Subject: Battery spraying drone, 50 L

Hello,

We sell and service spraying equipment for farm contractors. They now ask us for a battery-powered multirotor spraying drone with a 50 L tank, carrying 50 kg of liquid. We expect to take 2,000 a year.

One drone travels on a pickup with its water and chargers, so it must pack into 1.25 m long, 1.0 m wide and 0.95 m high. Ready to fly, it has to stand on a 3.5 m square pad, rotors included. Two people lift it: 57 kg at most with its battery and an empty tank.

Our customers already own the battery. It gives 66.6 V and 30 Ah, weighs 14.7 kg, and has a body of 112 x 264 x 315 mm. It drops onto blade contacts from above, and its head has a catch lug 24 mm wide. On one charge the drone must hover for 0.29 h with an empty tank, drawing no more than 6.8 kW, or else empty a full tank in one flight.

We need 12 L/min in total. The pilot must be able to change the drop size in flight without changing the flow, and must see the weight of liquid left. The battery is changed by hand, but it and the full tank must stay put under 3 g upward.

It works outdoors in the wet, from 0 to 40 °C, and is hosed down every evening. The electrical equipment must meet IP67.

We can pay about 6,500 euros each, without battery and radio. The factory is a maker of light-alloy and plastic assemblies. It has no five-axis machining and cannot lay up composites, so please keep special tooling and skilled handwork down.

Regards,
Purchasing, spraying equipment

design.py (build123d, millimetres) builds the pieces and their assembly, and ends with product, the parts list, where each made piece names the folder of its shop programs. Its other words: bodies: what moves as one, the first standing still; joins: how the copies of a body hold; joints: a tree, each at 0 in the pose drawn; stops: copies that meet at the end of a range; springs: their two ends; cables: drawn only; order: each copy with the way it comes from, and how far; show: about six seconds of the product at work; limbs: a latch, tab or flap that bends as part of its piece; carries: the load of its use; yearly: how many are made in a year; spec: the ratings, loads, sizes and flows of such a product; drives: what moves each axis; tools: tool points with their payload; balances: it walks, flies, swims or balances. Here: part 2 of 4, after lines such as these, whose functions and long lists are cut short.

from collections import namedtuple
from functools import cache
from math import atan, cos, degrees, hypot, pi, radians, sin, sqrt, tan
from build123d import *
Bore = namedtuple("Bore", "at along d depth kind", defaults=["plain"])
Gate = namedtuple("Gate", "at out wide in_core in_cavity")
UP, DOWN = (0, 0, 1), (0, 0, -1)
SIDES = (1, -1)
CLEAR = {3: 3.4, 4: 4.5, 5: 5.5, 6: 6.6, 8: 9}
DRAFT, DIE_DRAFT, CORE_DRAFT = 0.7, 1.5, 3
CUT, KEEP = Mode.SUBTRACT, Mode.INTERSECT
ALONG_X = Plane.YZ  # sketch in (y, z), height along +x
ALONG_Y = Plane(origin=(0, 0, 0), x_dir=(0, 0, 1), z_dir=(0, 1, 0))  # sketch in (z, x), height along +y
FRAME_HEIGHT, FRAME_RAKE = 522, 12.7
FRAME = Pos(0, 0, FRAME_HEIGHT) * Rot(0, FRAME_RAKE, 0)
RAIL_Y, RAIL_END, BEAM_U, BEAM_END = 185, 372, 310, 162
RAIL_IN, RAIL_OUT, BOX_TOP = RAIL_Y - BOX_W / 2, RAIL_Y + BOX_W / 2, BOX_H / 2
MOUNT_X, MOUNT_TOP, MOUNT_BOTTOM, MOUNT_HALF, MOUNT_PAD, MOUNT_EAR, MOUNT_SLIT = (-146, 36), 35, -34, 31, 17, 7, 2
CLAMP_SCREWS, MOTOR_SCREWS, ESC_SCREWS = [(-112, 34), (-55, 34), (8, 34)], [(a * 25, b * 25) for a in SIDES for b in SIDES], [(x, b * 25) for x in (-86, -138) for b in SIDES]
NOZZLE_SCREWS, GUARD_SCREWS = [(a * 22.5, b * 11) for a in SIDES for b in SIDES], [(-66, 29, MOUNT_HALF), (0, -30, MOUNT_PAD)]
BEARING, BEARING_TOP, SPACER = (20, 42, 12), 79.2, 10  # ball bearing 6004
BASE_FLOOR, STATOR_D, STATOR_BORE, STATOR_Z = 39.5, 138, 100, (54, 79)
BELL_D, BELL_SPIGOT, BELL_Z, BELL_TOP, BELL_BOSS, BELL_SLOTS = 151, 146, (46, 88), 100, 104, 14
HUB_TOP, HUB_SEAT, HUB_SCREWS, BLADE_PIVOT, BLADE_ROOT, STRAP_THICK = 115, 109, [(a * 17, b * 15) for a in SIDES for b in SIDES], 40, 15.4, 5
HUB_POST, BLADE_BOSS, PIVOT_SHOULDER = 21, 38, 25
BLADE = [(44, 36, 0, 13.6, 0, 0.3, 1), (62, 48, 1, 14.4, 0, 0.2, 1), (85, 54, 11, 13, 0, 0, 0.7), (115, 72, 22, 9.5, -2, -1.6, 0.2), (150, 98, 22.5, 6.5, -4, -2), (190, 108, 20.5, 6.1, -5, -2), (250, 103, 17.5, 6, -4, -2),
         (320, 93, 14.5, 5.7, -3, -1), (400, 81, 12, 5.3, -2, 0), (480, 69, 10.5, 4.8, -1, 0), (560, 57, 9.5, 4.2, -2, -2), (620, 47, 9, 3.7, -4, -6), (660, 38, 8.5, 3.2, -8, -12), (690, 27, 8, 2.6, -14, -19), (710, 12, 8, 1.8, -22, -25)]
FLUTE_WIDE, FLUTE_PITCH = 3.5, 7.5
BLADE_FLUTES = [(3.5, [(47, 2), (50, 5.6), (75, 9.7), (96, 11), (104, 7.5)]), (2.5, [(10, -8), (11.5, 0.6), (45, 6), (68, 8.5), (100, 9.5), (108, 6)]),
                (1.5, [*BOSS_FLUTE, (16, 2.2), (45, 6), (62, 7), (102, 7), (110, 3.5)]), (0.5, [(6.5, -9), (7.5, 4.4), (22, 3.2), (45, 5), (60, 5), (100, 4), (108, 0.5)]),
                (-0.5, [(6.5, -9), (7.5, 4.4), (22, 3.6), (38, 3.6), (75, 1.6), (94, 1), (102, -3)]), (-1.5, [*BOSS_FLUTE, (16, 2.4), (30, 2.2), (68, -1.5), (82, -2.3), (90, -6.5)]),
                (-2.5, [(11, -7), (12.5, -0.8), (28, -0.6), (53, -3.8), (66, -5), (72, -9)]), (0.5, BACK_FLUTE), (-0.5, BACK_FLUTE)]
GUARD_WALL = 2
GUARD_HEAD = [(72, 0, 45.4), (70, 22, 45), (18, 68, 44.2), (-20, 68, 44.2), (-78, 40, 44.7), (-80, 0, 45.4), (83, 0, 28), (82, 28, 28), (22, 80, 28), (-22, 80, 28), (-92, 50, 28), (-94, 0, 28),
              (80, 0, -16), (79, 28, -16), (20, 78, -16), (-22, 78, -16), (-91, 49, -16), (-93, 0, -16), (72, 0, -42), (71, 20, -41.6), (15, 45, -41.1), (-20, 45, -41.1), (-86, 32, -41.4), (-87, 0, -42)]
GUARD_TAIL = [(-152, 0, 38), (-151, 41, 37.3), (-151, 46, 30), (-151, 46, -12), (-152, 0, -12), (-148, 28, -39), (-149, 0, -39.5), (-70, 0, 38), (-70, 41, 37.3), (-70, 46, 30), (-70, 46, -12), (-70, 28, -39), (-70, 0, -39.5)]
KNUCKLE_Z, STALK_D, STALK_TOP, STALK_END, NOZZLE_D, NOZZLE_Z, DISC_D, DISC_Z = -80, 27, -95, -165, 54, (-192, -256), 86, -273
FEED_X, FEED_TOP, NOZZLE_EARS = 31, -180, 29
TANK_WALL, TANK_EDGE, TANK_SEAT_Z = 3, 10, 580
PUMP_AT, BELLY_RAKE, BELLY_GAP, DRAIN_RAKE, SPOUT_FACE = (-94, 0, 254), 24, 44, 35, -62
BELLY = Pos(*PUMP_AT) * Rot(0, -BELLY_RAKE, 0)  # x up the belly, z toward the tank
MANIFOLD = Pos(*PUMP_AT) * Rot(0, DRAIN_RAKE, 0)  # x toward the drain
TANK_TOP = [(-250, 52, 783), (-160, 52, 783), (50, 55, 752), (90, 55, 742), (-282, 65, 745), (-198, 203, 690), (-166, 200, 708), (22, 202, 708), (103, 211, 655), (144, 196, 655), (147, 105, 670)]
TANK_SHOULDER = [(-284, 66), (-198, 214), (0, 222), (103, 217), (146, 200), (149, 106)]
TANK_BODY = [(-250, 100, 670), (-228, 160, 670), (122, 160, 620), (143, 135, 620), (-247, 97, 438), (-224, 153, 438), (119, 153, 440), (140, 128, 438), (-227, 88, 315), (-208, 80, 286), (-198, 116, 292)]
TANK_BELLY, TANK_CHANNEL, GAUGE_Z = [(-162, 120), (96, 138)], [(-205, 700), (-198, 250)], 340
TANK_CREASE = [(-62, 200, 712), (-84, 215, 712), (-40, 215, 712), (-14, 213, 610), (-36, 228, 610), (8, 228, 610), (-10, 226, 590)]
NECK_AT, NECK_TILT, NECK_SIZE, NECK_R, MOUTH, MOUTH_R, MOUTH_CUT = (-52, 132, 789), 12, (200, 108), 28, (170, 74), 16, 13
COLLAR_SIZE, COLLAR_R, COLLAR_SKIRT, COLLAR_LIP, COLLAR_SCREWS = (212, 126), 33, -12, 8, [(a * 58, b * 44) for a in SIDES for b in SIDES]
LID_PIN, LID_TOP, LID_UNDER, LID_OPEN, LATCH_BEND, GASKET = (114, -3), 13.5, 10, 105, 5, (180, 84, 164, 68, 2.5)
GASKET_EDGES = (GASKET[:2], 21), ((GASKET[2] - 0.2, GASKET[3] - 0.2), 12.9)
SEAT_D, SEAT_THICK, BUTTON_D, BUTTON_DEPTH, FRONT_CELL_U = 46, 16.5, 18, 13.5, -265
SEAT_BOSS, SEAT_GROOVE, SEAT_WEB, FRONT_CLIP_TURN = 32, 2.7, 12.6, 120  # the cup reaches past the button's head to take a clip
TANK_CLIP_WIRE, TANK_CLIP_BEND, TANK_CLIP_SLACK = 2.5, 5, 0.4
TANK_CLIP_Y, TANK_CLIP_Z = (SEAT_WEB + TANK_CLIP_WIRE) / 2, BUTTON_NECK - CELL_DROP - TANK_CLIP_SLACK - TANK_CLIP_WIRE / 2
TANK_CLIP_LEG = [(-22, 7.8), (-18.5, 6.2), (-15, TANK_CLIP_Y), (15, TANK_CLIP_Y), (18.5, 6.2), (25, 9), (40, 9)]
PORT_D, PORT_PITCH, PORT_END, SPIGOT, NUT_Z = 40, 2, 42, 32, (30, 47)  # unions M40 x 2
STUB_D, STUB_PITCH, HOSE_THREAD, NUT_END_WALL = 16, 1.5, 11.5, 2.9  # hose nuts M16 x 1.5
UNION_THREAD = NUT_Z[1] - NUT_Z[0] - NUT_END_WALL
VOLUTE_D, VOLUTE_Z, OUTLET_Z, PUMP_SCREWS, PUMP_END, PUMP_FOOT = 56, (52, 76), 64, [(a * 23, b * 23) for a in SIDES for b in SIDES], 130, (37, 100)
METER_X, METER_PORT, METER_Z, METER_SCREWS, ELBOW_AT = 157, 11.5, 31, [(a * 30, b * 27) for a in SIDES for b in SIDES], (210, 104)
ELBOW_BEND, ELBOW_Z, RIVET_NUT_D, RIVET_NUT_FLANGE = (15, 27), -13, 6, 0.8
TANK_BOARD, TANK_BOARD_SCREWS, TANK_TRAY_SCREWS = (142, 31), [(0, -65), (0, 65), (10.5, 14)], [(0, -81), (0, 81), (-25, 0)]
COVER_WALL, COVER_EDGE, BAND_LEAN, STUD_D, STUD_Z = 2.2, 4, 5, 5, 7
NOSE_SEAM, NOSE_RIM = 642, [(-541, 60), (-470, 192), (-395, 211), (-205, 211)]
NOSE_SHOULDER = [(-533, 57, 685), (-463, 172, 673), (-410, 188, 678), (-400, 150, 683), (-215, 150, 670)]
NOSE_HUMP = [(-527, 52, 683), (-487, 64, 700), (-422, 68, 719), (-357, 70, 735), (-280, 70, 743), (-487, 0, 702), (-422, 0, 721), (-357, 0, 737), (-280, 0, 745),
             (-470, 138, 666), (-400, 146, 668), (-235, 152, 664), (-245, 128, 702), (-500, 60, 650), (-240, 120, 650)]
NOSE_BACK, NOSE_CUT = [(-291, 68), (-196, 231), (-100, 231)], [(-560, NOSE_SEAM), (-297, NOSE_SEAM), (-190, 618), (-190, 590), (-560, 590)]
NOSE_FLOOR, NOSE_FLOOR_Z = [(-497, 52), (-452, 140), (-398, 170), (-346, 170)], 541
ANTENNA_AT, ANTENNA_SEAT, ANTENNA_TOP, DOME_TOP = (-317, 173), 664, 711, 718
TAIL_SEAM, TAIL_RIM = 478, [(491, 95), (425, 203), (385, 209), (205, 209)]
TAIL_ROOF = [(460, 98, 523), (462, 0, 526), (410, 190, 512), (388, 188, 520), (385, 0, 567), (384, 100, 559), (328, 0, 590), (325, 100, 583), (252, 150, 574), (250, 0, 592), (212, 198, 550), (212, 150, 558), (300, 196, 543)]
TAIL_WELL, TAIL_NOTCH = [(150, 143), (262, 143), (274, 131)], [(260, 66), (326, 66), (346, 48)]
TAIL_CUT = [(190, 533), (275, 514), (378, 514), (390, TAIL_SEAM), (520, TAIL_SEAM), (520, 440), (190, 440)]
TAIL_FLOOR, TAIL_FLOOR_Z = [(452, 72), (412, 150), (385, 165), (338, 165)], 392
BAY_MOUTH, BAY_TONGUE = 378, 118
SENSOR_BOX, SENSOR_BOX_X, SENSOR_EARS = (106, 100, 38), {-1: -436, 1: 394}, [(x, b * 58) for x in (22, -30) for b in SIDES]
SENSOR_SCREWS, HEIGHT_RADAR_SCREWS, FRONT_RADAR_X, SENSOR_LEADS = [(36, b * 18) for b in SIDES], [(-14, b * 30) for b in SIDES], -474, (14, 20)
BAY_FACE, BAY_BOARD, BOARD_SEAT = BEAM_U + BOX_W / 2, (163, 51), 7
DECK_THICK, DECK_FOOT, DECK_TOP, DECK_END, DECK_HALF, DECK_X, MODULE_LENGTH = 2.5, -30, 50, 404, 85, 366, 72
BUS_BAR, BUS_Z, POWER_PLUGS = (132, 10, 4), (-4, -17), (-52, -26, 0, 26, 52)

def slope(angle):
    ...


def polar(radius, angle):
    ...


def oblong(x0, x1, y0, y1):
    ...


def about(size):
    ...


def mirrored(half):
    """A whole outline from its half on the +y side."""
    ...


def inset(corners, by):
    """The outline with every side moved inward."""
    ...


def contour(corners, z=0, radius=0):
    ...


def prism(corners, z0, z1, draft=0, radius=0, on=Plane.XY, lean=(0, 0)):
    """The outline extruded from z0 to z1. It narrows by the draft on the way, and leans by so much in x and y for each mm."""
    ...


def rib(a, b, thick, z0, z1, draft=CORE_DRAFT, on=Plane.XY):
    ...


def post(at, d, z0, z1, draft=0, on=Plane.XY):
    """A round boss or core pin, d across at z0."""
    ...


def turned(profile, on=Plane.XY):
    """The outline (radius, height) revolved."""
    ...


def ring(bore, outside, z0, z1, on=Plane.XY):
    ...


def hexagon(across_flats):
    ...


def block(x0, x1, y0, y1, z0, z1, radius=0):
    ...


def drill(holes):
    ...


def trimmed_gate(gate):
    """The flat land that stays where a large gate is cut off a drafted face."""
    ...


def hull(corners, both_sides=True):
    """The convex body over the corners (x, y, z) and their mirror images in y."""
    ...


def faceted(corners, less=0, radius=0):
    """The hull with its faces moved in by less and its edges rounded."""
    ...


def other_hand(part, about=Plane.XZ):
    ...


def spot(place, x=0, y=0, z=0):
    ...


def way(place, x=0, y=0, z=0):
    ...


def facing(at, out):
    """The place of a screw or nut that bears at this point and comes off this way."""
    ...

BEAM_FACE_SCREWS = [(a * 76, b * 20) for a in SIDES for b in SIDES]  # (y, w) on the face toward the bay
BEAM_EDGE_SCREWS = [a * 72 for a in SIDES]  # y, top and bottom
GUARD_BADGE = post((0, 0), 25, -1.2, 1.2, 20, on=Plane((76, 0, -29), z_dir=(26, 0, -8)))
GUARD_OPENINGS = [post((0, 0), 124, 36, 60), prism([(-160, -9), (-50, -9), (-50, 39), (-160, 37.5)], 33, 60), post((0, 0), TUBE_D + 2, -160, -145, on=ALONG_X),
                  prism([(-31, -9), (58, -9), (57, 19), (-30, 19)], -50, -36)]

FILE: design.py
@cache
def guard_skin():
    with BuildPart() as skin:
        add([faceted(GUARD_HEAD), faceted(GUARD_TAIL), GUARD_BADGE])
        add([post((z, x), 7.5, y + GUARD_WALL, 90, -1, on=ALONG_Y) for x, z, y in GUARD_SCREWS], mode=CUT)
        split(bisect_by=ALONG_Y.offset(0.1))
    return skin.part


@cache
def make_right_guard():
    """Half of the faceted bumper round the mount."""
    with BuildPart() as guard:
        add(guard_skin())
        add([faceted(GUARD_HEAD, GUARD_WALL), faceted(GUARD_TAIL, GUARD_WALL)], mode=CUT)
        add([post((z, x), 7.5 + 2 * GUARD_WALL, y, 90, -1, on=ALONG_Y) & guard_skin() for x, z, y in GUARD_SCREWS])
        add(GUARD_OPENINGS, mode=CUT)
        add([post((z, x), CLEAR[3], y - 1, y + 4, -2, on=ALONG_Y) for x, z, y in GUARD_SCREWS], mode=CUT)
    return guard.part


@cache
def make_left_guard():
    return other_hand(make_right_guard())


BASE_HOLES = [Bore((x, y, MOUNT_TOP), UP, CLEAR[5], BASE_FLOOR - MOUNT_TOP + 1) for x, y in MOTOR_SCREWS]
BASE_D, BASE_STOCK = 112, 0.6


@cache
def make_motor_base(as_cast=False):
    """A floor, a ring that carries the stator, and a tube for the bearings; its foot and both seats are turned."""
    seat, bore, top, more = STATOR_BORE / 2 - 0.03, BEARING[1] / 2, BEARING_TOP + 3.5, BASE_STOCK * as_cast
    cast_taper = 0.9 * as_cast
    outer = [(seat + more + cast_taper / 2, STATOR_Z[0] + more), (seat + more, STATOR_Z[1] + 2)]
    inner = [(bore - 2.5 + 0.1, BEARING_TOP - more), (bore - more - cast_taper, BEARING_TOP - more), (bore - more + 0.3 * as_cast, MOUNT_TOP - more)]
    with BuildPart() as base:
        add(turned([(BASE_D / 2 + more, MOUNT_TOP - more), (BASE_D / 2 + more / 2, BASE_FLOOR), (53, BASE_FLOOR), (52.5, STATOR_Z[0] + more), *outer, (47, STATOR_Z[1] + 2), (45.8, BASE_FLOOR),
                    (bore + 4.6, BASE_FLOOR), (bore + 3.4, top), (bore - 2.7, top), *inner]))
        add([rib(polar(bore + 2.5, 90 * k), polar(47.5, 90 * k), 4.4, BASE_FLOOR - 1, 70, DIE_DRAFT) for k in range(4)])
        drill([] if as_cast else BASE_HOLES)
    return base.part


@cache
def make_stator():
    """36 wound teeth on a laminated ring."""
    low, high = STATOR_Z
    with BuildPart() as stator:
        add(turned([(STATOR_BORE / 2, low + 0.5), (STATOR_BORE / 2 + 0.5, low), (54, low), (55, low - 5), (65, low - 5), (66, low), (STATOR_D / 2, low), (STATOR_D / 2, high), (66, high), (65, high + 5), (55, high + 5), (54, high), (STATOR_BORE / 2, high)]))
        add([rib(polar(55.5, 10 * k), polar(72, 10 * k), 1.6, low - 6, high + 6, 0) for k in range(36)], mode=CUT)
    return stator.part


@cache
def make_magnet_ring():
    """The steel band of the rotor with its 42 magnets."""
    low, high = STATOR_Z
    with BuildPart() as band:
        add(turned([(BELL_SPIGOT / 2, BELL_Z[0]), (BELL_D / 2, BELL_Z[0]), (BELL_D / 2, BELL_Z[1]), (BELL_SPIGOT / 2 + 0.5, BELL_Z[1]), (BELL_SPIGOT / 2, BELL_Z[1] - 0.5), (BELL_SPIGOT / 2, high), (STATOR_D / 2 + 0.8, high), (STATOR_D / 2 + 0.8, low), (BELL_SPIGOT / 2, low)]))
    return band.part


SHAFT_FOOT, SHAFT_TOP = BEARING_TOP - 2 * BEARING[2] - SPACER, 96.5
SHAFT_HOLE = Bore((0, 0, SHAFT_TOP), DOWN, 8, 20, "blind")


@cache
def make_rotor_shaft():
    r = BEARING[0] / 2
    with BuildPart() as shaft:
        add(turned([(0, SHAFT_FOOT - 3), (12.5, SHAFT_FOOT - 3), (12.5, SHAFT_FOOT), (r, SHAFT_FOOT), (r, SHAFT_TOP - 0.8), (r - 0.4, SHAFT_TOP), (0, SHAFT_TOP)]))
        drill([SHAFT_HOLE])
    return shaft.part


@cache
def make_bearing_spacer(bore, outside):
    with BuildPart() as spacer:
        add(ring(bore, outside, 0, SPACER))
    return spacer.part


BELL_HOLES = [Bore((x, y, BELL_BOSS), DOWN, 5, 12, "tap") for x, y in HUB_SCREWS]
BELL_LEG, BELL_UNDER, BELL_WELL = BELL_Z[1] - 6, 95.5, SHAFT_TOP + 0.5


@cache
def make_motor_bell(as_cast=False):
    """A spoked cap. Its legs stand in the magnet ring and leave the vents between them; the sleeve, its foot and the legs are turned."""
    r, more, spigot = BELL_D / 2, 0.5 * as_cast, BELL_SPIGOT / 2 - 0.03
    legs = [(spigot + more + 0.2 * as_cast, BELL_Z[1] - more), (spigot + more, BELL_LEG)]
    rim = [(r + more * 0.9, BELL_UNDER - more * 1.35), (r + more / 2, BELL_Z[1] - more)]
    bore = [(BEARING[0] / 2 + 0.01 - more, BEARING_TOP - more), (BEARING[0] / 2 + 0.01 - more - 0.7 * as_cast, BELL_WELL)]
    with BuildPart() as bell:
        add(turned([(12.6, BELL_WELL), (13, BELL_BOSS), (29, BELL_BOSS), (31, BELL_TOP), (r - 3, BELL_TOP), *rim, *legs, (spigot - 2.6, BELL_LEG), (spigot - 3.3, BELL_UNDER),
                    (29, BELL_UNDER), (27.5, BELL_UNDER + 4), (17, BELL_UNDER + 4), (14.5, BELL_UNDER - 3), (13.3, BEARING_TOP - more), *bore]))
        add([post(at, 10.5, BELL_BOSS - 2, BELL_BOSS - 11, CORE_DRAFT) for at in HUB_SCREWS])
        add([post(at, 3.9, BELL_BOSS, BELL_BOSS - 11, 2.5) for at in HUB_SCREWS], mode=CUT)
        step = 360 / BELL_SLOTS
        vent = [(-13, BELL_LEG - 2), (13, BELL_LEG - 2), (12, 92.5), (10, 94.5), (-10, 94.5), (-12, 92.5)]
        add([Rot(0, 0, step * k) * prism(vent, 66, 80, on=ALONG_X) for k in range(BELL_SLOTS)], mode=CUT)
        add([Rot(0, 0, 2 * step * k) * prism([(37, -10), (62, -21), (66, 0), (62, 21), (37, 10)], BELL_UNDER - 0.5, BELL_TOP + 1, -5, radius=3) for k in range(BELL_SLOTS // 2)], mode=CUT)
        drill([] if as_cast else BELL_HOLES)
    return bell.part


HUB_HOLES = (*[Bore((x, y, HUB_SEAT), DOWN, CLEAR[5], HUB_SEAT - BELL_BOSS) for x, y in HUB_SCREWS], *[Bore((0, side * BLADE_PIVOT, HUB_TOP), DOWN, 8, HUB_TOP - BELL_BOSS, "tap") for side in SIDES])


@cache
def make_propeller_hub(holes=HUB_HOLES):
    with BuildPart() as hub:
        add(prism(mirrored([(25, 20), (13, 50), (6, 55), (-6, 55), (-13, 50), (-25, 20)]), BELL_BOSS, HUB_SEAT, CORE_DRAFT))
        add([post((0, side * BLADE_PIVOT), HUB_POST, HUB_SEAT - 1, HUB_TOP, CORE_DRAFT) for side in SIDES])
        add([post((0, 0), 20, BELL_BOSS - 1, HUB_TOP, -CORE_DRAFT), *[post((0, side * BLADE_PIVOT), 6.5, HUB_TOP, BELL_BOSS, 2) for side in SIDES]], mode=CUT)
        drill(holes)
    return hub.part


STRAP_OUTLINE, STRAP_HOLE = mirrored([(11, 22), (15, 44), (7, 55), (-7, 55), (-15, 44), (-11, 22)]), 10.2


@cache
def make_blade_strap():
    with BuildPart() as strap:
        add(prism(STRAP_OUTLINE, 0, STRAP_THICK))
        drill([Bore((0, side * BLADE_PIVOT, 0), UP, STRAP_HOLE, STRAP_THICK) for side in SIDES])
    return strap.part


BLADE_GATE = Gate((-BLADE_BOSS / 2, 0, 0), (-1, 0, 0), 4, 2, 2)


def blade_station(radius, chord, angle, thick, ahead, above, blunt=0):
    """Points of the upper and lower face from the leading edge back, about the blade's pivot: a cambered section with a land at each edge."""
    wide, high, camber = chord * cos(radians(angle)), chord * sin(radians(angle)), 0.045 * chord * min(angle / 12, 1)
    faces = []
    for up in SIDES:
        points = []
        for t in (0, 0.04, 0.14, 0.3, 0.5, 0.75, 1):
            half = 0.5 + (thick / 2 - 0.5) * ((1 - blunt) * 2.6 * sqrt(t) * (1 - t) + blunt * (4 * t * (1 - t)) ** 0.25)
            points.append((radius - BLADE_PIVOT, ahead + wide * (0.5 - t), above + high * (0.5 - t) + 4 * camber * t * (1 - t) + up * half))
        faces.append(points)
    return faces


def blade_flutes():
    """Round-roofed, and running out at both ends."""
    def section(x, y, roof):
        r, mouth = FLUTE_WIDE / 2, -BLADE_ROOT
        foot = r + (roof - r - mouth) * slope(DRAFT)
        flanks = Wire.make_polygon([(x, y + r, roof - r), (x, y + foot, mouth), (x, y - foot, mouth), (x, y - r, roof - r)], close=False)
        return Wire([*flanks.edges(), Edge.make_three_point_arc((x, y - r, roof - r), (x, y, roof), (x, y + r, roof - r))])

    return [Solid.make_loft([section(x, lane * FLUTE_PITCH, z) for x, z in roof], ruled=True) for lane, roof in BLADE_FLUTES]


@cache
def make_ccw_blade():
    """Along x from its pivot, leading edge toward +y."""
    sections, along = [], [0, 0.1, 0.22, 0.38, 0.55, 0.78, 1]
    for station in BLADE:
        upper, lower = blade_station(*station)
        sections.append(Wire([Edge.make_spline(upper, parameters=along), Edge.make_line(upper[-1], lower[-1]), Edge.make_spline(lower[::-1], parameters=[1 - t for t in along[::-1]]), Edge.make_line(lower[0], upper[0])]))
    with BuildPart() as blade:
        add(Solid.make_loft(sections))
        for up in SIDES:
            add(post((0, 0), BLADE_BOSS, 0, up * BLADE_ROOT / 2, 2))
        add(trimmed_gate(BLADE_GATE))
        add(blade_flutes(), mode=CUT)
        add([post((0, 0), 10.2, 0, up * BLADE_ROOT, -0.6) for up in SIDES], mode=CUT)
    return blade.part


@cache
def make_cw_blade():
    return other_hand(make_ccw_blade())


BLADE_STACK = 2 + BLADE_ROOT + 2 + STRAP_THICK


@cache
def make_blade_screw():
    """ISO 7379 shoulder screw, 10 x 25, M8."""
    end = -PIVOT_SHOULDER
    with BuildPart() as screw:
        add(turned([(0, end - 11), (3.2, end - 11), (4, end - 10), (4, end), (5, end), (5, 0), (8, 0), (8, 6), (7, 7), (0, 7)]))
        add(prism(hexagon(5), 3, 7), mode=CUT)
    return screw.part


ESC_X, ESC_SEAT = (-150, -80), MOUNT_TOP + 7


@cache
def make_speed_controller():
    """A potted controller in a finned case, with four screw wells."""
    with BuildPart() as case:
        add(prism(mirrored([(MOUNT_TOP, 31), (MOUNT_TOP + 4, 31), (MOUNT_TOP + 4, 36), (68, 36), (74, 30)])[::-1], *ESC_X, on=Plane((0, 0, 0), x_dir=(0, 0, 1), z_dir=(1, 0, 0))))
        add([block(ESC_X[0] + 6, ESC_X[1], y - 1.3, y + 1.3, 66, 75) for y in range(-15, 16, 5)], mode=CUT)
        add([block(*ESC_X, side * 35, side * 37, z, z + 2) for side in SIDES for z in (48, 55, 62)], mode=CUT)
        add([post(at, 8, ESC_SEAT, 75) for at in ESC_SCREWS] + [post(at, CLEAR[4], MOUNT_TOP, ESC_SEAT) for at in ESC_SCREWS], mode=CUT)
    return case.part


# ---------------------------------------------------------------- spinning nozzle

NOZZLE_PLATE = MOUNT_BOTTOM - 4
BRACKET_HOLES = (*[Bore((x, y, MOUNT_BOTTOM), DOWN, CLEAR[4], 5) for x, y in NOZZLE_SCREWS], Bore((20, 0, KNUCKLE_Z), (-1, 0, 0), CLEAR[4], 40))
SPIGOT_D, SPIGOT_TOP, KNUCKLE_SEAT = 20, -68, 13.5


def bracket_cores():
    """The plate's top with the neck's core, and the socket for the stalk."""
    top = [block(-60, 60, -60, 60, MOUNT_BOTTOM, 0), post((0, 0), SPIGOT_D - 0.55, SPIGOT_TOP, MOUNT_BOTTOM + 1, -DRAFT)]
    return top, [block(-60, 60, -60, 60, -130, STALK_TOP), post((0, 0), SPIGOT_D - 0.55, SPIGOT_TOP, STALK_TOP - 1, -DRAFT)]


@cache
def make_nozzle_bracket(holes=BRACKET_HOLES):
    """A plate under the mount, a neck, and the knuckle in which the stalk is bolted."""
    with BuildPart() as bracket:
        for end in SIDES:
            add(prism(oblong(0.4 - MOUNT_PAD, MOUNT_PAD - 0.4, NOZZLE_PLATE - 0.15, MOUNT_BOTTOM + 2), 0, end * 28, DRAFT, on=ALONG_X))
            add(post((0, KNUCKLE_Z), 28.4, 0, end * 18, 1, on=ALONG_X))
            add(post((0, KNUCKLE_Z), 23, 0, end * 19, -1, on=ALONG_X), mode=CUT)
            add(post((0, KNUCKLE_Z), 10, 0, end * KNUCKLE_SEAT, 1, on=ALONG_X))
        add(post((0, 0), 26, NOZZLE_PLATE + 1, STALK_TOP - 1))
        for cores in bracket_cores():
            add(cores, mode=CUT)
        drill(holes)
    return bracket.part


NOZZLE_HOLES = (Bore((12, 0, KNUCKLE_Z), (-1, 0, 0), CLEAR[4], 24), Bore((0, 15, -125), (0, -1, 0), 8, 10))


@cache
def nozzle_skin():
    r, (shoulder, foot) = NOZZLE_D / 2, NOZZLE_Z
    with BuildPart() as skin:
        add(turned([(0, SPIGOT_TOP - 1), (SPIGOT_D / 2 - 0.45, SPIGOT_TOP - 1), (SPIGOT_D / 2 - 0.15, STALK_TOP), (STALK_D / 2 - 1, STALK_TOP), (STALK_D / 2, STALK_END), (r - 0.8, shoulder), (r, foot), (0, foot)]))
        add(post((FEED_X, 0), 18, foot, FEED_TOP, DRAFT))
        add(prism(about((8, 2 * NOZZLE_EARS + 8)), foot, foot + 16, 1, 3.8))
    return skin.part

@cache
def make_nozzle_body(holes=NOZZLE_HOLES):
    """Stalk and motor housing in one, with the feed pipe down its wall."""
    r, (shoulder, foot) = NOZZLE_D / 2, NOZZLE_Z
    with BuildPart() as body:
        add(nozzle_skin())
        add(turned([(0, SPIGOT_TOP - 3.5), (SPIGOT_D / 2 - 3, SPIGOT_TOP - 3.5), (SPIGOT_D / 2 - 2.6, STALK_TOP - 2.5), (STALK_D / 2 - 3.5, STALK_TOP - 2.6), (STALK_D / 2 - 2.5, STALK_END - 1), (r - 3.5, shoulder - 1), (r - 2.7, foot), (0, foot)]), mode=CUT)
        add(Pos(FEED_X + 0.5, 0, 0) * turned([(0, FEED_TOP), (4.98, FEED_TOP), (4.98, FEED_TOP - 8), (5.7, foot), (0, foot)]), mode=CUT)
        add([post((0, side * NOZZLE_EARS), 2.45, foot, foot + 11, 0.6) for side in SIDES], mode=CUT)
        drill(holes)
    return body.part


NOZZLE_FLANGE = NOZZLE_Z[1] - 2


@cache
def make_nozzle_motor():
    foot = NOZZLE_Z[1]
    with BuildPart() as motor:
        add([post((0, 0), 46, foot, foot + 52), post((0, 0), 50, NOZZLE_FLANGE, foot), block(-4, 4, -33, 33, NOZZLE_FLANGE, foot, 3)])
        add([post((0, 0), 8.1, NOZZLE_FLANGE, foot + 40), *[post((0, side * NOZZLE_EARS), 3.2, NOZZLE_FLANGE, foot) for side in SIDES]], mode=CUT)
    return motor.part


DISC_HUB = NOZZLE_FLANGE - 6


def flatted(d, flat, z0, z1, draft=0):
    """A shaft, or its hole, with one flat."""
    return (post((0, 0), d, z0, z1, draft) & prism(oblong(-d, flat, -d, d), z0, z1, draft)).solid()


@cache
def make_nozzle_shaft():
    with BuildPart() as shaft:
        add([post((0, 0), 8, DISC_HUB, NOZZLE_Z[1] + 40), flatted(6, 2.5, DISC_HUB - 5.5, DISC_HUB), post((0, 0), 4, DISC_HUB - 12, DISC_HUB - 5.5)])
    return shaft.part


@cache
def make_spray_disc():
    """A dish with 24 vanes; the liquid falls on it and leaves its rim as drops."""
    r = DISC_D / 2
    with BuildPart() as disc:
        add(turned([(0, DISC_HUB), (5.8, DISC_HUB), (6, DISC_HUB - 3.5), (14, DISC_HUB - 3.5), (18, DISC_Z + 2), (r, DISC_Z + 2), (r, DISC_Z), (17, DISC_Z), (13, DISC_HUB - 6), (0, DISC_HUB - 6)]))
        vane = Solid.make_loft([contour(oblong(27, r - 0.6, -0.9, 0.9), DISC_Z + 1.5), contour(oblong(28, 35, -0.65, 0.65), DISC_Z + 11)], ruled=True)
        add([Rot(0, 0, 15 * k) * vane for k in range(24)])
        add(flatted(6.05, 2.53, DISC_Z, DISC_HUB), mode=CUT)
    return disc.part


@cache
def make_hose_connector():
    """A push-in fitting for 12 mm hose on a 10 mm stem."""
    with BuildPart() as fitting:
        add(turned([(3.5, -10), (5, -10), (5, 0), (8, 0), (9.5, 3), (9.5, 16), (7.5, 16), (7.5, 18), (10, 18), (10, 20), (6, 20), (6, 5), (3.5, 5)]))
    return fitting.part


# ---------------------------------------------------------------- tank, fillers and pumps


def shoulder_z(x):
    return TANK_SEAT_Z + max(-x, 0) * slope(FRAME_RAKE)


def belly_z(x):
    return PUMP_AT[2] + BELLY_GAP / cos(radians(BELLY_RAKE)) + (x - PUMP_AT[0]) * slope(BELLY_RAKE)


def neck_place(side):
    return Pos(NECK_AT[0], side * NECK_AT[1], NECK_AT[2]) * Rot(-side * NECK_TILT, 0, 0)


def board_face():
    """On the bevel above the belly: x up the bevel, z out of the tank."""
    low, high = Vector(TANK_BELLY[1][0], 0, belly_z(TANK_BELLY[1][0])), Vector(TANK_BODY[7][0], 0, TANK_BODY[7][2])
    return Plane(low + (high - low) * 0.56, x_dir=high - low, z_dir=(high - low).cross(Vector(0, -1, 0))).location


def gauge_face():
    (x0, z0), (x1, z1) = TANK_CHANNEL
    return facing((x0 + (x1 - x0) * (GAUGE_Z - z0) / (z1 - z0), 0, GAUGE_Z), (z1 - z0, 0, x0 - x1))


def rivet_nuts():
    """Where the closed rivet nuts sit, z out of the tank: pumps, flow meter, elbows, board tray."""
    belly = [(a * PUMP_FOOT[0], side * PUMP_FOOT[1]) for side in SIDES for a in SIDES] + [(METER_X + x, y) for x, y in METER_SCREWS] + [(ELBOW_AT[0], side * ELBOW_AT[1]) for side in SIDES]
    return [BELLY * Pos(x, y, BELLY_GAP) * Rot(180, 0, 0) for x, y in belly] + [board_face() * Pos(x, y) for x, y in TANK_TRAY_SCREWS]


def tank_holes():
    holes = [Bore(spot(place), way(place, z=-1), RIVET_NUT_D, TANK_WALL + 2) for place in rivet_nuts()]
    holes += [Bore(spot(neck_place(side), x, y), way(neck_place(side), z=-1), RIVET_NUT_D, TANK_WALL + 2) for side in SIDES for x, y in COLLAR_SCREWS]
    return holes + [Bore(spot(MANIFOLD, SPOUT_FACE), way(MANIFOLD, x=-1), 25, TANK_WALL + 2), Bore(spot(gauge_face()), way(gauge_face(), z=-1), 16, TANK_WALL + 2)]


def tank_lump(corners, radius, both_sides=True):
    """A hull with rounded edges, in which facets within 5 degrees of a larger one become part of it."""
    body, normals = block(-900, 900, -900, 900, -900, 1500), []
    for plane in [Plane(face) for face in sorted(hull(corners, both_sides).faces(), key=lambda face: -round(face.area, 1))]:
        if all(plane.z_dir.get_angle(normal) > 5 or plane.z_dir == Vector(normal.X, -normal.Y, normal.Z) for normal in normals):
            body, normals = body.split(plane.offset(-radius), keep=Keep.BOTTOM).solid(), [*normals, plane.z_dir]
    return body.offset_3d([], radius, kind=Kind.ARC)


@cache
def tank_skin():
    sump = [spot(MANIFOLD, x, y, z) for x, y, z in ((-45, 36, -33), (-75, 36, -33), (-112, 40, -40), (-112, 44, 10), (-45, 44, 30))]
    pocket = [spot(MANIFOLD, x, y, z) for x, y, z in ((SPOUT_FACE, 46, 40), (SPOUT_FACE, 52, -70), (60, 52, -70), (60, 46, 118))]
    channel = [(x, y, z) for (x, z), y in zip(TANK_CHANNEL, (44, 56))] + [(-300, 70, 700), (-300, 78, 250)]
    flute = [(-44, 155, 640), (-6, 155, 640), (-48, 128, 290), (-2, 128, 290), (-70, 175, 640), (20, 175, 640), (-74, 160, 290), (24, 160, 290)]
    necks = [(Pos(NECK_AT[0], side * NECK_AT[1]) * prism(inset(about(NECK_SIZE), -1), 672, 820, 0.5, radius=NECK_R)).split(Plane(neck_place(side)), keep=Keep.BOTTOM).solid() for side in SIDES]
    features = [([tank_lump(sump, 8)], Mode.ADD, 4), ([tank_lump(pocket, 8)], CUT, 6.5), ([tank_lump(channel, 8)], CUT, 6.5),
                ([tank_lump([(x, side * y, z) for x, y, z in flute], 6, False) for side in SIDES], CUT, 6.5),
                ([tank_lump(TANK_TOP + [(x, y, shoulder_z(x)) for x, y in TANK_SHOULDER], TANK_EDGE)], Mode.ADD, 3.4),
                ([neck.fillet(6, neck.faces().sort_by(Axis.Z)[-1].edges()) for neck in necks], Mode.ADD, 4),
                ([tank_lump([(x, side * y, z) for x, y, z in TANK_CREASE], 3, False) for side in SIDES], CUT, 0)]
    skin = tank_lump(TANK_BODY + [(x, y, belly_z(x)) for x, y in TANK_BELLY], TANK_EDGE)
    for lumps, mode, blend in features:
        changed = (skin.cut(*lumps) if mode == CUT else skin.fuse(*lumps)).solid()
        skin = changed.fillet(blend, new_edges(skin, *lumps, combined=changed)).solid() if blend else changed
    return skin


@cache
def make_tank():
    with BuildPart() as tank:
        add(tank_skin().hollow([], -TANK_WALL))
        add([Pos(NECK_AT[0], side * NECK_AT[1], NECK_AT[2]) * prism(about(MOUTH), MOUTH_CUT, -MOUTH_CUT, radius=MOUTH_R) for side in SIDES], mode=CUT)
        drill(tank_holes())
    return tank.part


def seat_grooves():
    """One on each side of the cup, formed by side cores; they break into it just under the button's head."""
    section = oblong(TANK_CLIP_Z - SEAT_GROOVE / 2, TANK_CLIP_Z + SEAT_GROOVE / 2, -SEAT_D / 2, SEAT_D / 2)
    return [prism(section, side * SEAT_WEB / 2, side * SEAT_D, -DRAFT, on=ALONG_Y) for side in SIDES]


@cache
def make_tank_seat():
    """A dish, hot-plate welded under the tank in a jig; its tapered cup finds the button of a weighing module, and its grooves run along x."""
    r, boss, cup, floor = SEAT_D / 2, SEAT_BOSS / 2, BUTTON_D / 2, BUTTON_DEPTH - SEAT_THICK
    with BuildPart() as seat:
        add(turned([(0, 0), (r, 0), (r, -2), (boss, -2.5), (boss - 0.3, -SEAT_THICK), (cup + 2, -SEAT_THICK), (cup + 0.4, floor), (0, floor)]))
        add(seat_grooves(), mode=CUT)
    return seat.part


@cache
def make_tank_clip():
    """A wire hairpin in a seat's grooves. Its legs lie just clear under the button's head and hold the tank down; it pulls out by its loop, toward +x."""
    corners = [Vector(x, y, TANK_CLIP_Z) for x, y in mirrored(TANK_CLIP_LEG)]
    with BuildPart() as clip:
        with BuildLine() as path:
            FilletPolyline(*corners, radius=TANK_CLIP_BEND)
        with BuildSketch(Plane(corners[0], z_dir=corners[1] - corners[0])):
            Circle(TANK_CLIP_WIRE / 2)
        sweep(path=path.line)
    return clip.part


COLLAR_HOLES = (Bore((LID_PIN[0], 21, LID_PIN[1]), (0, -1, 0), 3.95, 42),)


@cache
def make_filler_collar(holes=COLLAR_HOLES):
    """Screwed on the neck: a skirt, a sealing lip, two hinge lugs with a stop, and the catch."""
    front, (x, z) = -COLLAR_SIZE[0] / 2, LID_PIN
    with BuildPart() as collar:
        add(prism(about(COLLAR_SIZE), COLLAR_SKIRT, 3, 1, COLLAR_R))
        add(prism(about((174, 78)), 2, COLLAR_LIP, 2, 18))
        add([Solid.make_loft([contour(oblong(x - 10, x + 16, side * 18 - 2, side * 18 + 2), COLLAR_SKIRT), contour(oblong(x - 10, x + 15.5, side * 18 - 1.8, side * 18 + 1.8), z + 4.5)], ruled=True) for side in SIDES])
        add(Solid.make_loft([contour(oblong(front - 2.5, front + 1, -9, 9), COLLAR_SKIRT), contour(oblong(front + 0.3, front + 1, -8.5, 8.5), COLLAR_SKIRT + 7)], ruled=True))
        add(prism(inset(about(COLLAR_SIZE), 2.4), COLLAR_SKIRT, 0, 1, COLLAR_R - 2.4), mode=CUT)
        add([prism(about((168, 72)), 3, COLLAR_LIP + 1, -2, 15), prism(about((160, 65)), -1, 4, -2, 12), *[post(at, CLEAR[4], -1, 4, -2) for at in COLLAR_SCREWS]], mode=CUT)
        add([post(at, 9.6, RIVET_NUT_FLANGE, 0, -CORE_DRAFT) for at in COLLAR_SCREWS], mode=CUT)
        drill(holes)
    return collar.part


AIR_VALVE_D = 12
LID_HOLES = (Bore((LID_PIN[0], 26, LID_PIN[1]), (0, -1, 0), 4.2, 52), Bore((0, 0, LID_TOP), DOWN, AIR_VALVE_D, LID_TOP - LID_UNDER + 1))
LID_RIM, LATCH_X = 3.3, -110.5


def latch_window():
    """Lets the mould form the top of the latch's barb."""
    return Solid.make_loft([contour(oblong(LATCH_X, LATCH_X + 3.5, -7, 7), COLLAR_SKIRT), contour(oblong(LATCH_X - 0.4, LATCH_X + 3.9, -7.6, 7.6), 20)], ruled=True)


@cache
def make_filler_lid(holes=LID_HOLES):
    """With two hinge lugs behind, a springy latch in front, and a spigot inside for the gasket."""
    (x, z), size = LID_PIN, about(COLLAR_SIZE)
    with BuildPart() as lid:
        add(Solid.make_loft([contour(size, LID_RIM, COLLAR_R), contour(inset(size, 0.3), LID_TOP - 3, COLLAR_R - 0.3), contour(inset(size, 3), LID_TOP, COLLAR_R - 3)], ruled=True))
        for y in (22.4, -22.4):
            rows = [(LID_TOP - 1.5, x - 11, x - 2, 1.8), (LID_RIM, x - 11, x + 6, 2)], [(LID_RIM, x - 7, x + 6, 2), (z - 3, x - 6.5, x + 5.8, 1.9), (z - 6, x - 3, x + 3, 1.85)]
            add([Solid.make_loft([contour(oblong(x0, x1, y - half, y + half), level) for level, x0, x1, half in part], ruled=True) for part in rows])
        add(Solid.make_loft([contour(oblong(LATCH_X - 2.4, LATCH_X + 6.5, -15, 15), LID_UNDER - 0.5), contour(oblong(LATCH_X - 2.3, LATCH_X + 8, -14.9, 14.9), LID_TOP - 1.5)], ruled=True))
        add(Solid.make_loft([contour(oblong(LATCH_X - 2.4, LATCH_X + 0.3, -15, 15), LID_UNDER - 0.5), contour(oblong(LATCH_X - 2, LATCH_X, -14.5, 14.5), COLLAR_SKIRT), contour(oblong(LATCH_X - 1.8, LATCH_X - 0.2, -14.3, 14.3), COLLAR_SKIRT - 8)], ruled=True))
        add(Solid.make_loft([contour(oblong(LATCH_X - 1, LATCH_X + 3.2, -6.5, 6.5), COLLAR_SKIRT), contour(oblong(LATCH_X - 1, LATCH_X - 0.3, -6.3, 6.3), COLLAR_SKIRT - 6)], ruled=True))
        add(prism(inset(size, 2.5), LID_RIM, LID_UNDER, 2, COLLAR_R - 2.5), mode=CUT)
        add([latch_window(), *[prism(oblong(-76, 76, y - 11, y + 11), LID_TOP - 1.5, LID_TOP + 1, -20, 6) for y in (26, -26)]], mode=CUT)
        add(prism(about(GASKET[2:4]), LID_UNDER + 0.5, 5.5, 1, 13).cut(prism(inset(about(GASKET[2:4]), 1.8), LID_UNDER + 0.5, 5, -1, 11.2)))
        drill(holes)
    return lid.part


@cache
def make_lid_gasket():
    with BuildPart() as gasket:
        with BuildSketch():
            for (size, radius), mode in zip(GASKET_EDGES, (Mode.ADD, CUT)):
                RectangleRounded(*size, radius, mode=mode)
        extrude(amount=GASKET[4])
    return gasket.part


@cache
def make_air_valve():
    """A duckbill in the lid: it lets air in as the tank empties, and keeps the liquid in."""
    r = AIR_VALVE_D / 2 + 0.03
    with BuildPart() as valve:
        add(turned([(0, -11), (1, -11), (r, -4), (r, 0), (r + 2, 0), (r + 2, 1.2), (r - 1.5, 1.2), (r - 1.5, -4), (0, -10)]))
    return valve.part


@cache
def make_strainer():
    with BuildPart() as basket:
        add([prism(about((167, 71)), 3, 4, radius=14.5), prism(about((158, 63)), 3, -85, 5, 12)])
        add(prism(about((156.6, 61.6)), 4, -84.2, 5, 11.3), mode=CUT)
    return basket.part


@cache
def make_tank_spout():
    """z from the tank's wall toward the manifold."""
    r, length = SPIGOT / 2, -SPOUT_FACE - NUT_Z[0]
    with BuildPart() as spout:
        add(turned([(12.5, 0), (25, 0), (25, 2), (24.5, 3), (r + 0.2, 3), (r - 0.1, length - 1), (r - 0.8, length), (12.1, length)]))
    return spout.part


def manifold_cores():
    """The four side cores, from +x on round; each forms a bore, a seat and an end face, and they meet in mitres."""
    core = turned([(0, -1), (15, -1), (15.3, NUT_Z[0] - 1), (SPIGOT / 2 + 0.1, NUT_Z[0] - 1), (SPIGOT / 2 + 0.25, PORT_END), (29, PORT_END), (29, 70), (0, 70)], ALONG_X)
    core = (Rot(45, 0, 0) * core & prism([(0, 0), (80, -80), (80, 80)], -40, 40)).solid()
    return [Rot(0, 0, 90 * k) * core for k in range(4)]


@cache
def make_manifold():
    """A cross: from the tank at -x to both pumps and the drain."""
    r = PORT_D / 2
    with BuildPart() as cross:
        add([turned([(0, -PORT_END), (r, -PORT_END), (r, -27), (neck, -26), (neck, 26), (r, 27), (r, PORT_END), (0, PORT_END)], on) for on, neck in ((ALONG_X, 19.2), (ALONG_Y, 18.6))])
        add(post((0, 0), 8, r - 3, r, 10))
        for core in manifold_cores():
            add(core, mode=CUT)
    return cross.part


def ribbed_nut(thread, pitch, threaded, hole, length, wall, ribs):
    """z from its mouth to its end wall. It is moulded at the thread's core size; with threaded 0 this is the blank."""
    r, floor = thread / 2 + wall, length - NUT_END_WALL
    with BuildPart() as nut:
        add(post((0, 0), 2 * r, 0, length, DIE_DRAFT))
        add([Rot(0, 0, 360 * k / ribs) * prism(oblong(r - 1, r + 0.6 * wall, -0.05 * thread - 0.5, 0.05 * thread + 0.5), 0, length - 1, DIE_DRAFT) for k in range(ribs)])
        add(post((0, 0), thread - pitch + 0.05, floor, 0, -DRAFT), mode=CUT)
        add([post((0, 0), thread, 0, threaded)] if threaded else [], mode=CUT)
        add([post((0, 0), hole, length - 4, length + 1, -2)] if hole else [], mode=CUT)
    return nut.part


def make_union_nut(threaded=UNION_THREAD):
    return ribbed_nut(PORT_D, PORT_PITCH, threaded, SPIGOT + 0.4, NUT_Z[1] - NUT_Z[0], 2.6, 18)


def make_drain_cap(threaded=UNION_THREAD):
    return ribbed_nut(PORT_D, PORT_PITCH, threaded, 0, NUT_Z[1] - NUT_Z[0], 2.6, 18)


def make_hose_nut(threaded=HOSE_THREAD):
    return ribbed_nut(STUB_D, STUB_PITCH, threaded, 11.9, 17, 1.9, 10)


OUTLET_END, BARB, PUMP_EAR = 41, 7, mirrored([(24, 8), (36.3, 3)])


def hose_stub(start, end, on):
    """An M16 x 1.5 stub with a barb for 12 x 8 hose."""
    return turned([(0, start), (STUB_D / 2, start), (STUB_D / 2, end), (4.2, end), (3.9, end + BARB), (0, end + BARB)], on)


def outlet_core():
    return post((0, OUTLET_Z), 5.4, 20, OUTLET_END + BARB + 1, -0.6, on=ALONG_X)


@cache
def make_pump_volute():
    """z along the pump from the manifold's middle, outlet toward +x."""
    r, (low, high) = VOLUTE_D / 2, VOLUTE_Z
    with BuildPart() as volute:
        add(turned([(0, NUT_Z[0]), (SPIGOT / 2 - 0.8, NUT_Z[0]), (SPIGOT / 2 - 0.1, NUT_Z[0] + 1), (SPIGOT / 2 + 0.1, low - 2), (r - 2, low), (r - 0.3, low + 2), (r, high), (0, high)]))
        add([Rot(0, 0, 45 + 90 * k) * prism(PUMP_EAR, high, high - 4, 2) for k in range(4)])
        add(Pos(0, 0, OUTLET_Z) * hose_stub(20, OUTLET_END, ALONG_X))
        add(turned([(0, NUT_Z[0]), (12.4, NUT_Z[0]), (12.7, low + 1), (23, low + 3), (24.7, low + 4), (25, high), (0, high)]), mode=CUT)
        add([outlet_core(), *[post(at, CLEAR[3], high - 5, high + 1, -2) for at in PUMP_SCREWS]], mode=CUT)
    return volute.part


IMPELLER_BACK = 68.5


@cache
def make_impeller():
    with BuildPart() as impeller:
        add(post((0, 0), 44, IMPELLER_BACK, IMPELLER_BACK - 2, 2))
        add(post((0, 0), 10, IMPELLER_BACK - 1, IMPELLER_BACK - 10, 1))
        add([Rot(0, 0, 60 * k) * prism([(9, 0), (15, -3), (19, -10), (19.9, -8.3), (16.2, -1.6), (9.6, 1.7)], IMPELLER_BACK - 1, IMPELLER_BACK - 11.5, 1) for k in range(6)])
        add(flatted(4.93, 1.965, IMPELLER_BACK - 10, IMPELLER_BACK, -0.55), mode=CUT)
    return impeller.part


@cache
def make_pump_motor():
    """z along the pump, its foot toward +y."""
    face, foot = VOLUTE_Z[1], BELLY_GAP - RIVET_NUT_FLANGE
    with BuildPart() as motor:
        add(turned([(0, face - 6), (24.8, face - 6), (24.8, face - 4.5), (23.3, face - 4.5), (23.3, face - 1.8), (24.8, face - 1.8), (24.8, face), (29, face), (29, PUMP_END - 2), (27, PUMP_END), (0, PUMP_END)]))
        add([Rot(0, 0, 45 + 90 * k) * prism(PUMP_EAR, face, face + 6) for k in range(4)])
        add([block(-10, 10, 20, foot - 1, PUMP_FOOT[1] - 9, PUMP_FOOT[1] + 9), block(-43, 43, foot - 3, foot, PUMP_FOOT[1] - 9, PUMP_FOOT[1] + 9)])
        add([post((0, 0), 5.1, face - 6, face + 30), *[post(at, 3, face, face + 6) for at in PUMP_SCREWS]], mode=CUT)
        drill([Bore((side * PUMP_FOOT[0], foot, PUMP_FOOT[1]), (0, -1, 0), CLEAR[4], 3) for side in SIDES])
    return motor.part


@cache
def make_pump_shaft():
    with BuildPart() as shaft:
        add([post((0, 0), 5, IMPELLER_BACK, VOLUTE_Z[1] + 30), flatted(5, 2, IMPELLER_BACK - 10, IMPELLER_BACK)])
    return shaft.part


METER_BASE, METER_END = BELLY_GAP - RIVET_NUT_FLANGE, 37


@cache
def make_flow_meter():
    """Two ultrasonic channels; in the belly's axes, about its own middle."""
    with BuildPart() as meter:
        add([block(-26, 26, -37, 37, 18, METER_BASE, 3), *[post((a * 22, b * 34), 9, 18, METER_BASE) for a in SIDES for b in SIDES]])
        add([block(x - 5, x + 5, y - 4.5, y + 4.5, METER_BASE - 3, METER_BASE, 2) for x, y in METER_SCREWS])
        add([Pos(0, side * METER_PORT, METER_Z) * Rot(0, 0, turn) * hose_stub(0, METER_END, ALONG_X) for side in SIDES for turn in (0, 180)])
        add([post((side * METER_PORT, METER_Z), 6, -50, 50, on=ALONG_X) for side in SIDES] + [post(at, CLEAR[4], METER_BASE - 3, METER_BASE) for at in METER_SCREWS], mode=CUT)
        add([block(-21, 21, -8, 8, 18, 19, 2), *[prism([(-21, side * 13), (21, side * 13), (21, side * 20), (7, side * 32), (-7, side * 32), (-21, side * 20)], 18, 19) for side in SIDES]], mode=CUT)
    return meter.part


@cache
def make_hose_elbow():
    """A push-in elbow on a screw lug; x and y as on the belly for the right side, z toward the tank from its lug's seat."""
    (x, y), z = ELBOW_BEND, ELBOW_Z
    with BuildPart() as elbow:
        add([block(-5, x + 4, -6, 6, -3, 0, 2), block(x - 6, x + 4, -5, 5, -8, -2), post((z, x), 18, -12, y, on=ALONG_Y), block(x - 10.5, x + 10.5, y - 10.5, y + 10.5, z - 10.5, z + 10.5, 4), post((y, z), 18, x, x + 29, on=ALONG_X)])
        add([post((0, 0), CLEAR[4], -3, 0), post((z, x), 12, -12, 2, on=ALONG_Y), post((z, x), 8, 2, y + 5, on=ALONG_Y), post((y, z), 7, x, x + 15, on=ALONG_X), post((y, z), 12, x + 15, x + 29, on=ALONG_X)], mode=CUT)
    return elbow.part


@cache
def make_left_elbow():
    return other_hand(make_hose_elbow())


@cache
def make_rivet_nut():
    """M4, closed at its end so that the tank stays tight."""
    with BuildPart() as nut:
        add(turned([(2, RIVET_NUT_FLANGE), (4.5, RIVET_NUT_FLANGE), (4.5, 0), (RIVET_NUT_D / 2, 0), (RIVET_NUT_D / 2, -13), (0, -13), (0, -11), (2, -11)]))
    return nut.part


@cache
def make_level_gauge():
    with BuildPart() as gauge:
        add([prism(hexagon(24), 0, 6), post((0, 0), 14, 6, 12), post((0, 0), 16.08, 0, -12), post((0, 0), 10, -12, -45)])
    return gauge.part


def board_tray(size, depth, seats, hole):
    """An open box for a potted board, which lies on bosses 7 above its back."""
    wall = 2
    with BuildPart() as tray:
        add(prism(inset(about(size), -wall - 1.1), 0, depth, 1, 4))
        add(prism(inset(about(size), -0.8), wall, depth + 1, -1, 2), mode=CUT)
        add([post(at, hole + 4.4, wall - 0.5, 7, 1) for at in seats])
        add([post(at, hole, -1, 8, -0.5) for at in seats], mode=CUT)
    return tray.part


@cache
def make_tank_board_tray():
    with BuildPart() as tray:
        add(board_tray(TANK_BOARD[::-1], 13, TANK_BOARD_SCREWS, 2.3))
        add([prism([(-10, side * 73), (10, side * 73), (5, side * 86), (-5, side * 86)], 0, 3, 2) for side in SIDES] + [prism([(-17.5, -10), (-17.5, 10), (-30, 5), (-30, -5)], 0, 3, 2)])
        add([post(at, CLEAR[4], -1, 4, -2) for at in TANK_TRAY_SCREWS], mode=CUT)
    return tray.part


def bare_board(size, holes, d):
    with BuildPart() as board:
        with BuildSketch():
            RectangleRounded(*size, 2)
            with Locations(*holes):
                Circle(d / 2, mode=CUT)
        extrude(amount=1.6)
    return board.part


@cache
def make_tank_board():
    return bare_board(TANK_BOARD[::-1], TANK_BOARD_SCREWS, 3.2)


# ---------------------------------------------------------------- nose and tail


def band(rim, seam, z):
    """The leaning band round a cover, at this height."""
    return [(x, y, z) for x, y in inset(mirrored(rim), (z - seam) * slope(BAND_LEAN)) if y > 0]


def catches(end):
    """On the seam, in the middle of the end facet and of the facet next to each arm: x outward."""
    rim, seam = (NOSE_RIM, NOSE_SEAM) if end < 0 else (TAIL_RIM, TAIL_SEAM)
    a, b = (Vector(*corner, seam) for corner in rim[1:3])
    out = Vector(0, 0, -end).cross(b - a).normalized()
    return [Plane((rim[0][0], 0, seam), x_dir=(end, 0, 0), z_dir=UP).location, *[Plane(((a + b).X / 2, side * (a + b).Y / 2, seam), x_dir=(out.X, side * out.Y, 0), z_dir=UP).location for side in SIDES]]


def cover_holes(end):
    return [Bore(spot(place, 0, 0, STUD_Z), way(place, x=-1), STUD_D + 0.2, 5) for place in catches(end)]


def cover_gate(end):
    rim, seam = (NOSE_RIM, NOSE_SEAM) if end < 0 else (TAIL_RIM, TAIL_SEAM)
    return Gate((rim[0][0], 0, seam), (end, 0, 0), 8, 0, 1.6)


def through(outline):
    """A side outline (x, z), right across the aircraft."""
    return prism([(z, x) for x, z in outline], -260, 260, on=ALONG_Y)


@cache
def nose_body(less):
    with BuildPart() as body:
        add(faceted(band(NOSE_RIM, NOSE_SEAM, 600) + band(NOSE_RIM, NOSE_SEAM, 664) + NOSE_SHOULDER, less, COVER_EDGE))
        add(faceted(NOSE_HUMP, less, COVER_EDGE))
        dome = turned([(0, 655), (31.5 - less, 655), (19 - less, DOME_TOP - less), (0, DOME_TOP - less)])
        dome = dome.fillet(COVER_EDGE - less, dome.edges().sort_by(Axis.Z)[-1:])
        add([Pos(ANTENNA_AT[0], side * ANTENNA_AT[1]) * dome for side in SIDES])
        add(prism(inset(mirrored(NOSE_BACK), -less), 595, 760, -0.8), mode=CUT)
    return body.part


@cache
def make_nose_cover(as_moulded=False):
    with BuildPart() as cover:
        add(nose_body(0))
        add([nose_body(COVER_WALL), through(NOSE_CUT)], mode=CUT)
        add(trimmed_gate(cover_gate(-1)))
        drill([] if as_moulded else cover_holes(-1))
    return cover.part


@cache
def tail_body(less):
    with BuildPart() as body:
        add(faceted(band(TAIL_RIM, TAIL_SEAM, 460) + band(TAIL_RIM, TAIL_SEAM, 494) + TAIL_ROOF, less, COVER_EDGE))
        add(prism(inset(mirrored(TAIL_WELL), -less), 455, 610, -0.8), mode=CUT)
    return body.part


@cache
def make_tail_cover(as_moulded=False):
    with BuildPart() as cover:
        add(tail_body(0))
        add([tail_body(COVER_WALL), through(TAIL_CUT)], mode=CUT)
        add(prism(mirrored(TAIL_NOTCH), 470, 610, -0.8), mode=CUT)
        add(trimmed_gate(cover_gate(1)))
        drill([] if as_moulded else cover_holes(1))
    return cover.part


def bay_place(end):
    return FRAME * Rot(0, 0, 0 if end > 0 else 180)


def sensor_place(end):
    """Under the tray's floor, x toward the aircraft's end."""
    return Pos(SENSOR_BOX_X[end], 0, NOSE_FLOOR_Z if end < 0 else TAIL_FLOOR_Z) * Rot(0, 0, 0 if end > 0 else 180)


def tray_holes(end):
    return [Bore(spot(bay_place(end), BEAM_U, y, -BOX_TOP), way(bay_place(end), z=-1), CLEAR[4], 4) for y in BEAM_EDGE_SCREWS]


@cache
def tray_body(end, less):
    rim, seam, floor, low = (NOSE_RIM, NOSE_SEAM, NOSE_FLOOR, NOSE_FLOOR_Z) if end < 0 else (TAIL_RIM, TAIL_SEAM, TAIL_FLOOR, TAIL_FLOOR_Z)
    top = [*rim[:3], (floor[3][0] - 4 * end, rim[3][1])]
    past = [(x + 0.2 * (x - a), y + 0.2 * (y - b), seam + 0.2 * (seam - low)) for (x, y), (a, b) in zip(top, floor)]
    return faceted([(x, y, low) for x, y in floor] + [(x, y, seam) for x, y in top] + past, less)


def tray_sides(end, top):
    """What is cut away beside the tongue."""
    return [bay_place(end) * prism([(200, side * (BAY_TONGUE - 6)), (BAY_MOUTH, side * BAY_TONGUE), (BAY_MOUTH, side * 300), (200, side * 300)], -200, top) for side in SIDES]


def catch_tab():
    """Stands inside the cover's band; its stud snaps into the hole there."""
    face = [-COVER_WALL - 0.25 - z * slope(BAND_LEAN) for z in (0, 13, STUD_Z)]
    halves = [(-16, -6.9, -1.5, 12.4), (0, -6.4, -1.5, 12)], [(0, -6.4, face[0], 12), (13, -5.9, face[1], 11.2)]
    root, tab = (Solid.make_loft([contour(oblong(x0, x1, -half, half), z) for z, x0, x1, half in rows], ruled=True) for rows in halves)
    return tab.fuse(root, Pos(0, 0, STUD_Z) * turned([(0, face[2] - 1), (STUD_D / 2, face[2] - 1), (STUD_D / 2, face[2] + 0.9), (STUD_D / 2 - 0.8, face[2] + 1.15), (0, face[2] + 1.15)], ALONG_X))


@cache
def make_bay_tray(end, as_moulded=False):
    """Open toward the corners; a tongue reaches under the crossbeam, and three catches hold the cover."""
    seam, low, bay = (NOSE_SEAM if end < 0 else TAIL_SEAM), (NOSE_FLOOR_Z if end < 0 else TAIL_FLOOR_Z), bay_place(end)
    ears = [spot(sensor_place(end), x, y)[:2] for x, y in SENSOR_EARS]
    lean = Vector(way(bay.inverse(), z=1))
    with BuildPart() as tray:
        add(tray_body(end, 0))
        add(prism(oblong(BEAM_U - 12, BEAM_U + 50, -82, 82), -BOX_TOP, -BOX_TOP - 3, 2, on=Plane(bay), lean=(lean.X / lean.Z, 0)))
        add([tray_body(end, COVER_WALL), block(-600, 600, -300, 300, seam, seam + 50)], mode=CUT)
        add([bay * block(200, BAY_MOUTH, -300, 300, -BOX_TOP, 200), *tray_sides(end, 0)], mode=CUT)
        add([(place * catch_tab()) & tray_body(end, 0.5) for place in catches(end)])
        add([post(at, 7.4, low + 1, low + 11, 1) for at in ears])
        add([post(at, 2.65, low + 12, low - 1, -0.6) for at in ears] + [post(spot(sensor_place(end), *SENSOR_LEADS), 12, low - 1, low + 4, -2)], mode=CUT)
        add([post((FRONT_RADAR_X, side * 30), CLEAR[4], low - 1, low + 4, -2) for side in SIDES] if end < 0 else [], mode=CUT)
        drill([] if as_moulded else tray_holes(end))
    return tray.part


@cache
def make_sensor_bracket():
    """A black box under each tray, for the camera at the nose and two radars at the tail."""
    depth = SENSOR_BOX[2]
    with BuildPart() as box:
        add(prism(about(SENSOR_BOX), 0, -depth, 4, 8))
        add([prism(oblong(x - 8, x + 8, y / 58 * 47, y / 58 * 64), 0, -3, 2, 3) for x, y in SENSOR_EARS])
        add(prism(inset(about(SENSOR_BOX), 2.2), 0, 2.2 - depth, 4, 5.8), mode=CUT)
        add([post(at, 3.9, 1, -4, -2) for at in SENSOR_EARS] + [post(at, CLEAR[4], 3 - depth, -1 - depth, -2) for at in SENSOR_SCREWS + HEIGHT_RADAR_SCREWS] + [post(SENSOR_LEADS, 12, 3 - depth, -1 - depth, -2)], mode=CUT)
    return box.part

@cache
def make_camera():
    """On a tilting mount; z up, with 0 at the bracket's underside."""
    with BuildPart() as camera:
        add([block(26, 46, -25, 25, 0, -8, 3), *[prism([(-8, 16), (-8, 42), (-34, 30), (-34, 18)], side * 19, side * 22, on=ALONG_Y) for side in SIDES]])
        add(Pos(34, 0, -34) * Rot(0, 25, 0) * prism([polar(20, 22.5 + 45 * k) for k in range(8)], -19, 19, on=ALONG_Y))
        add(Pos(34, 0, -34) * Rot(0, 25, 0) * post((0, 0), 18, 17, 22, on=ALONG_X))
        add([post(at, 4, 0, -7.5) for at in SENSOR_SCREWS], mode=CUT)
    return camera.part


@cache
def make_rear_radar():
    with BuildPart() as radar:
        add(prism([(0, 18), (0, 50), (-44, 60), (-50, 36), (-30, 25)], -48, 48, on=ALONG_Y))
        add([post(at, 4, 0, -9) for at in SENSOR_SCREWS], mode=CUT)
    return radar.part


@cache
def make_height_radar():
    with BuildPart() as radar:
        add(block(-44, 4, -42, 42, 0, 20, 5))
        add([post(at, 4, 0, 9) for at in HEIGHT_RADAR_SCREWS], mode=CUT)
    return radar.part


@cache
def make_front_radar():
    with BuildPart() as radar:
        add(block(-12, 12, -46, 46, 0, 84, 5))
        add([post((0, side * 30), 4, 0, 9) for side in SIDES], mode=CUT)
    return radar.part


# ---------------------------------------------------------------- avionics, sensors and power


def board_place(end):
    """On the crossbeam's face in the bay: x across, y up, z out into the bay."""
    return bay_place(end) * Plane((BAY_FACE + DECK_THICK * (end < 0), 0, 0), x_dir=(0, 1, 0), z_dir=(1, 0, 0)).location


def make_bay_board_tray():
    """Two ledges carry the middle of the board."""
    with BuildPart() as tray:
        add(board_tray(BAY_BOARD, 15, BEAM_FACE_SCREWS, CLEAR[4]))
        add([prism(oblong(-12, 12, side * (BAY_BOARD[1] / 2 - 1.2), side * (BAY_BOARD[1] / 2 + 1.4)), 1.5, BOARD_SEAT, 1) for side in SIDES])
    return tray.part


@cache
def make_bay_board():
    """The front board and the distribution board have one outline."""
    return bare_board(BAY_BOARD, BEAM_FACE_SCREWS, 4.3)


@cache
def make_bus_bar():
    with BuildPart() as bar:
        add(prism(about(BUS_BAR), 0, BUS_BAR[2]))
    return bar.part
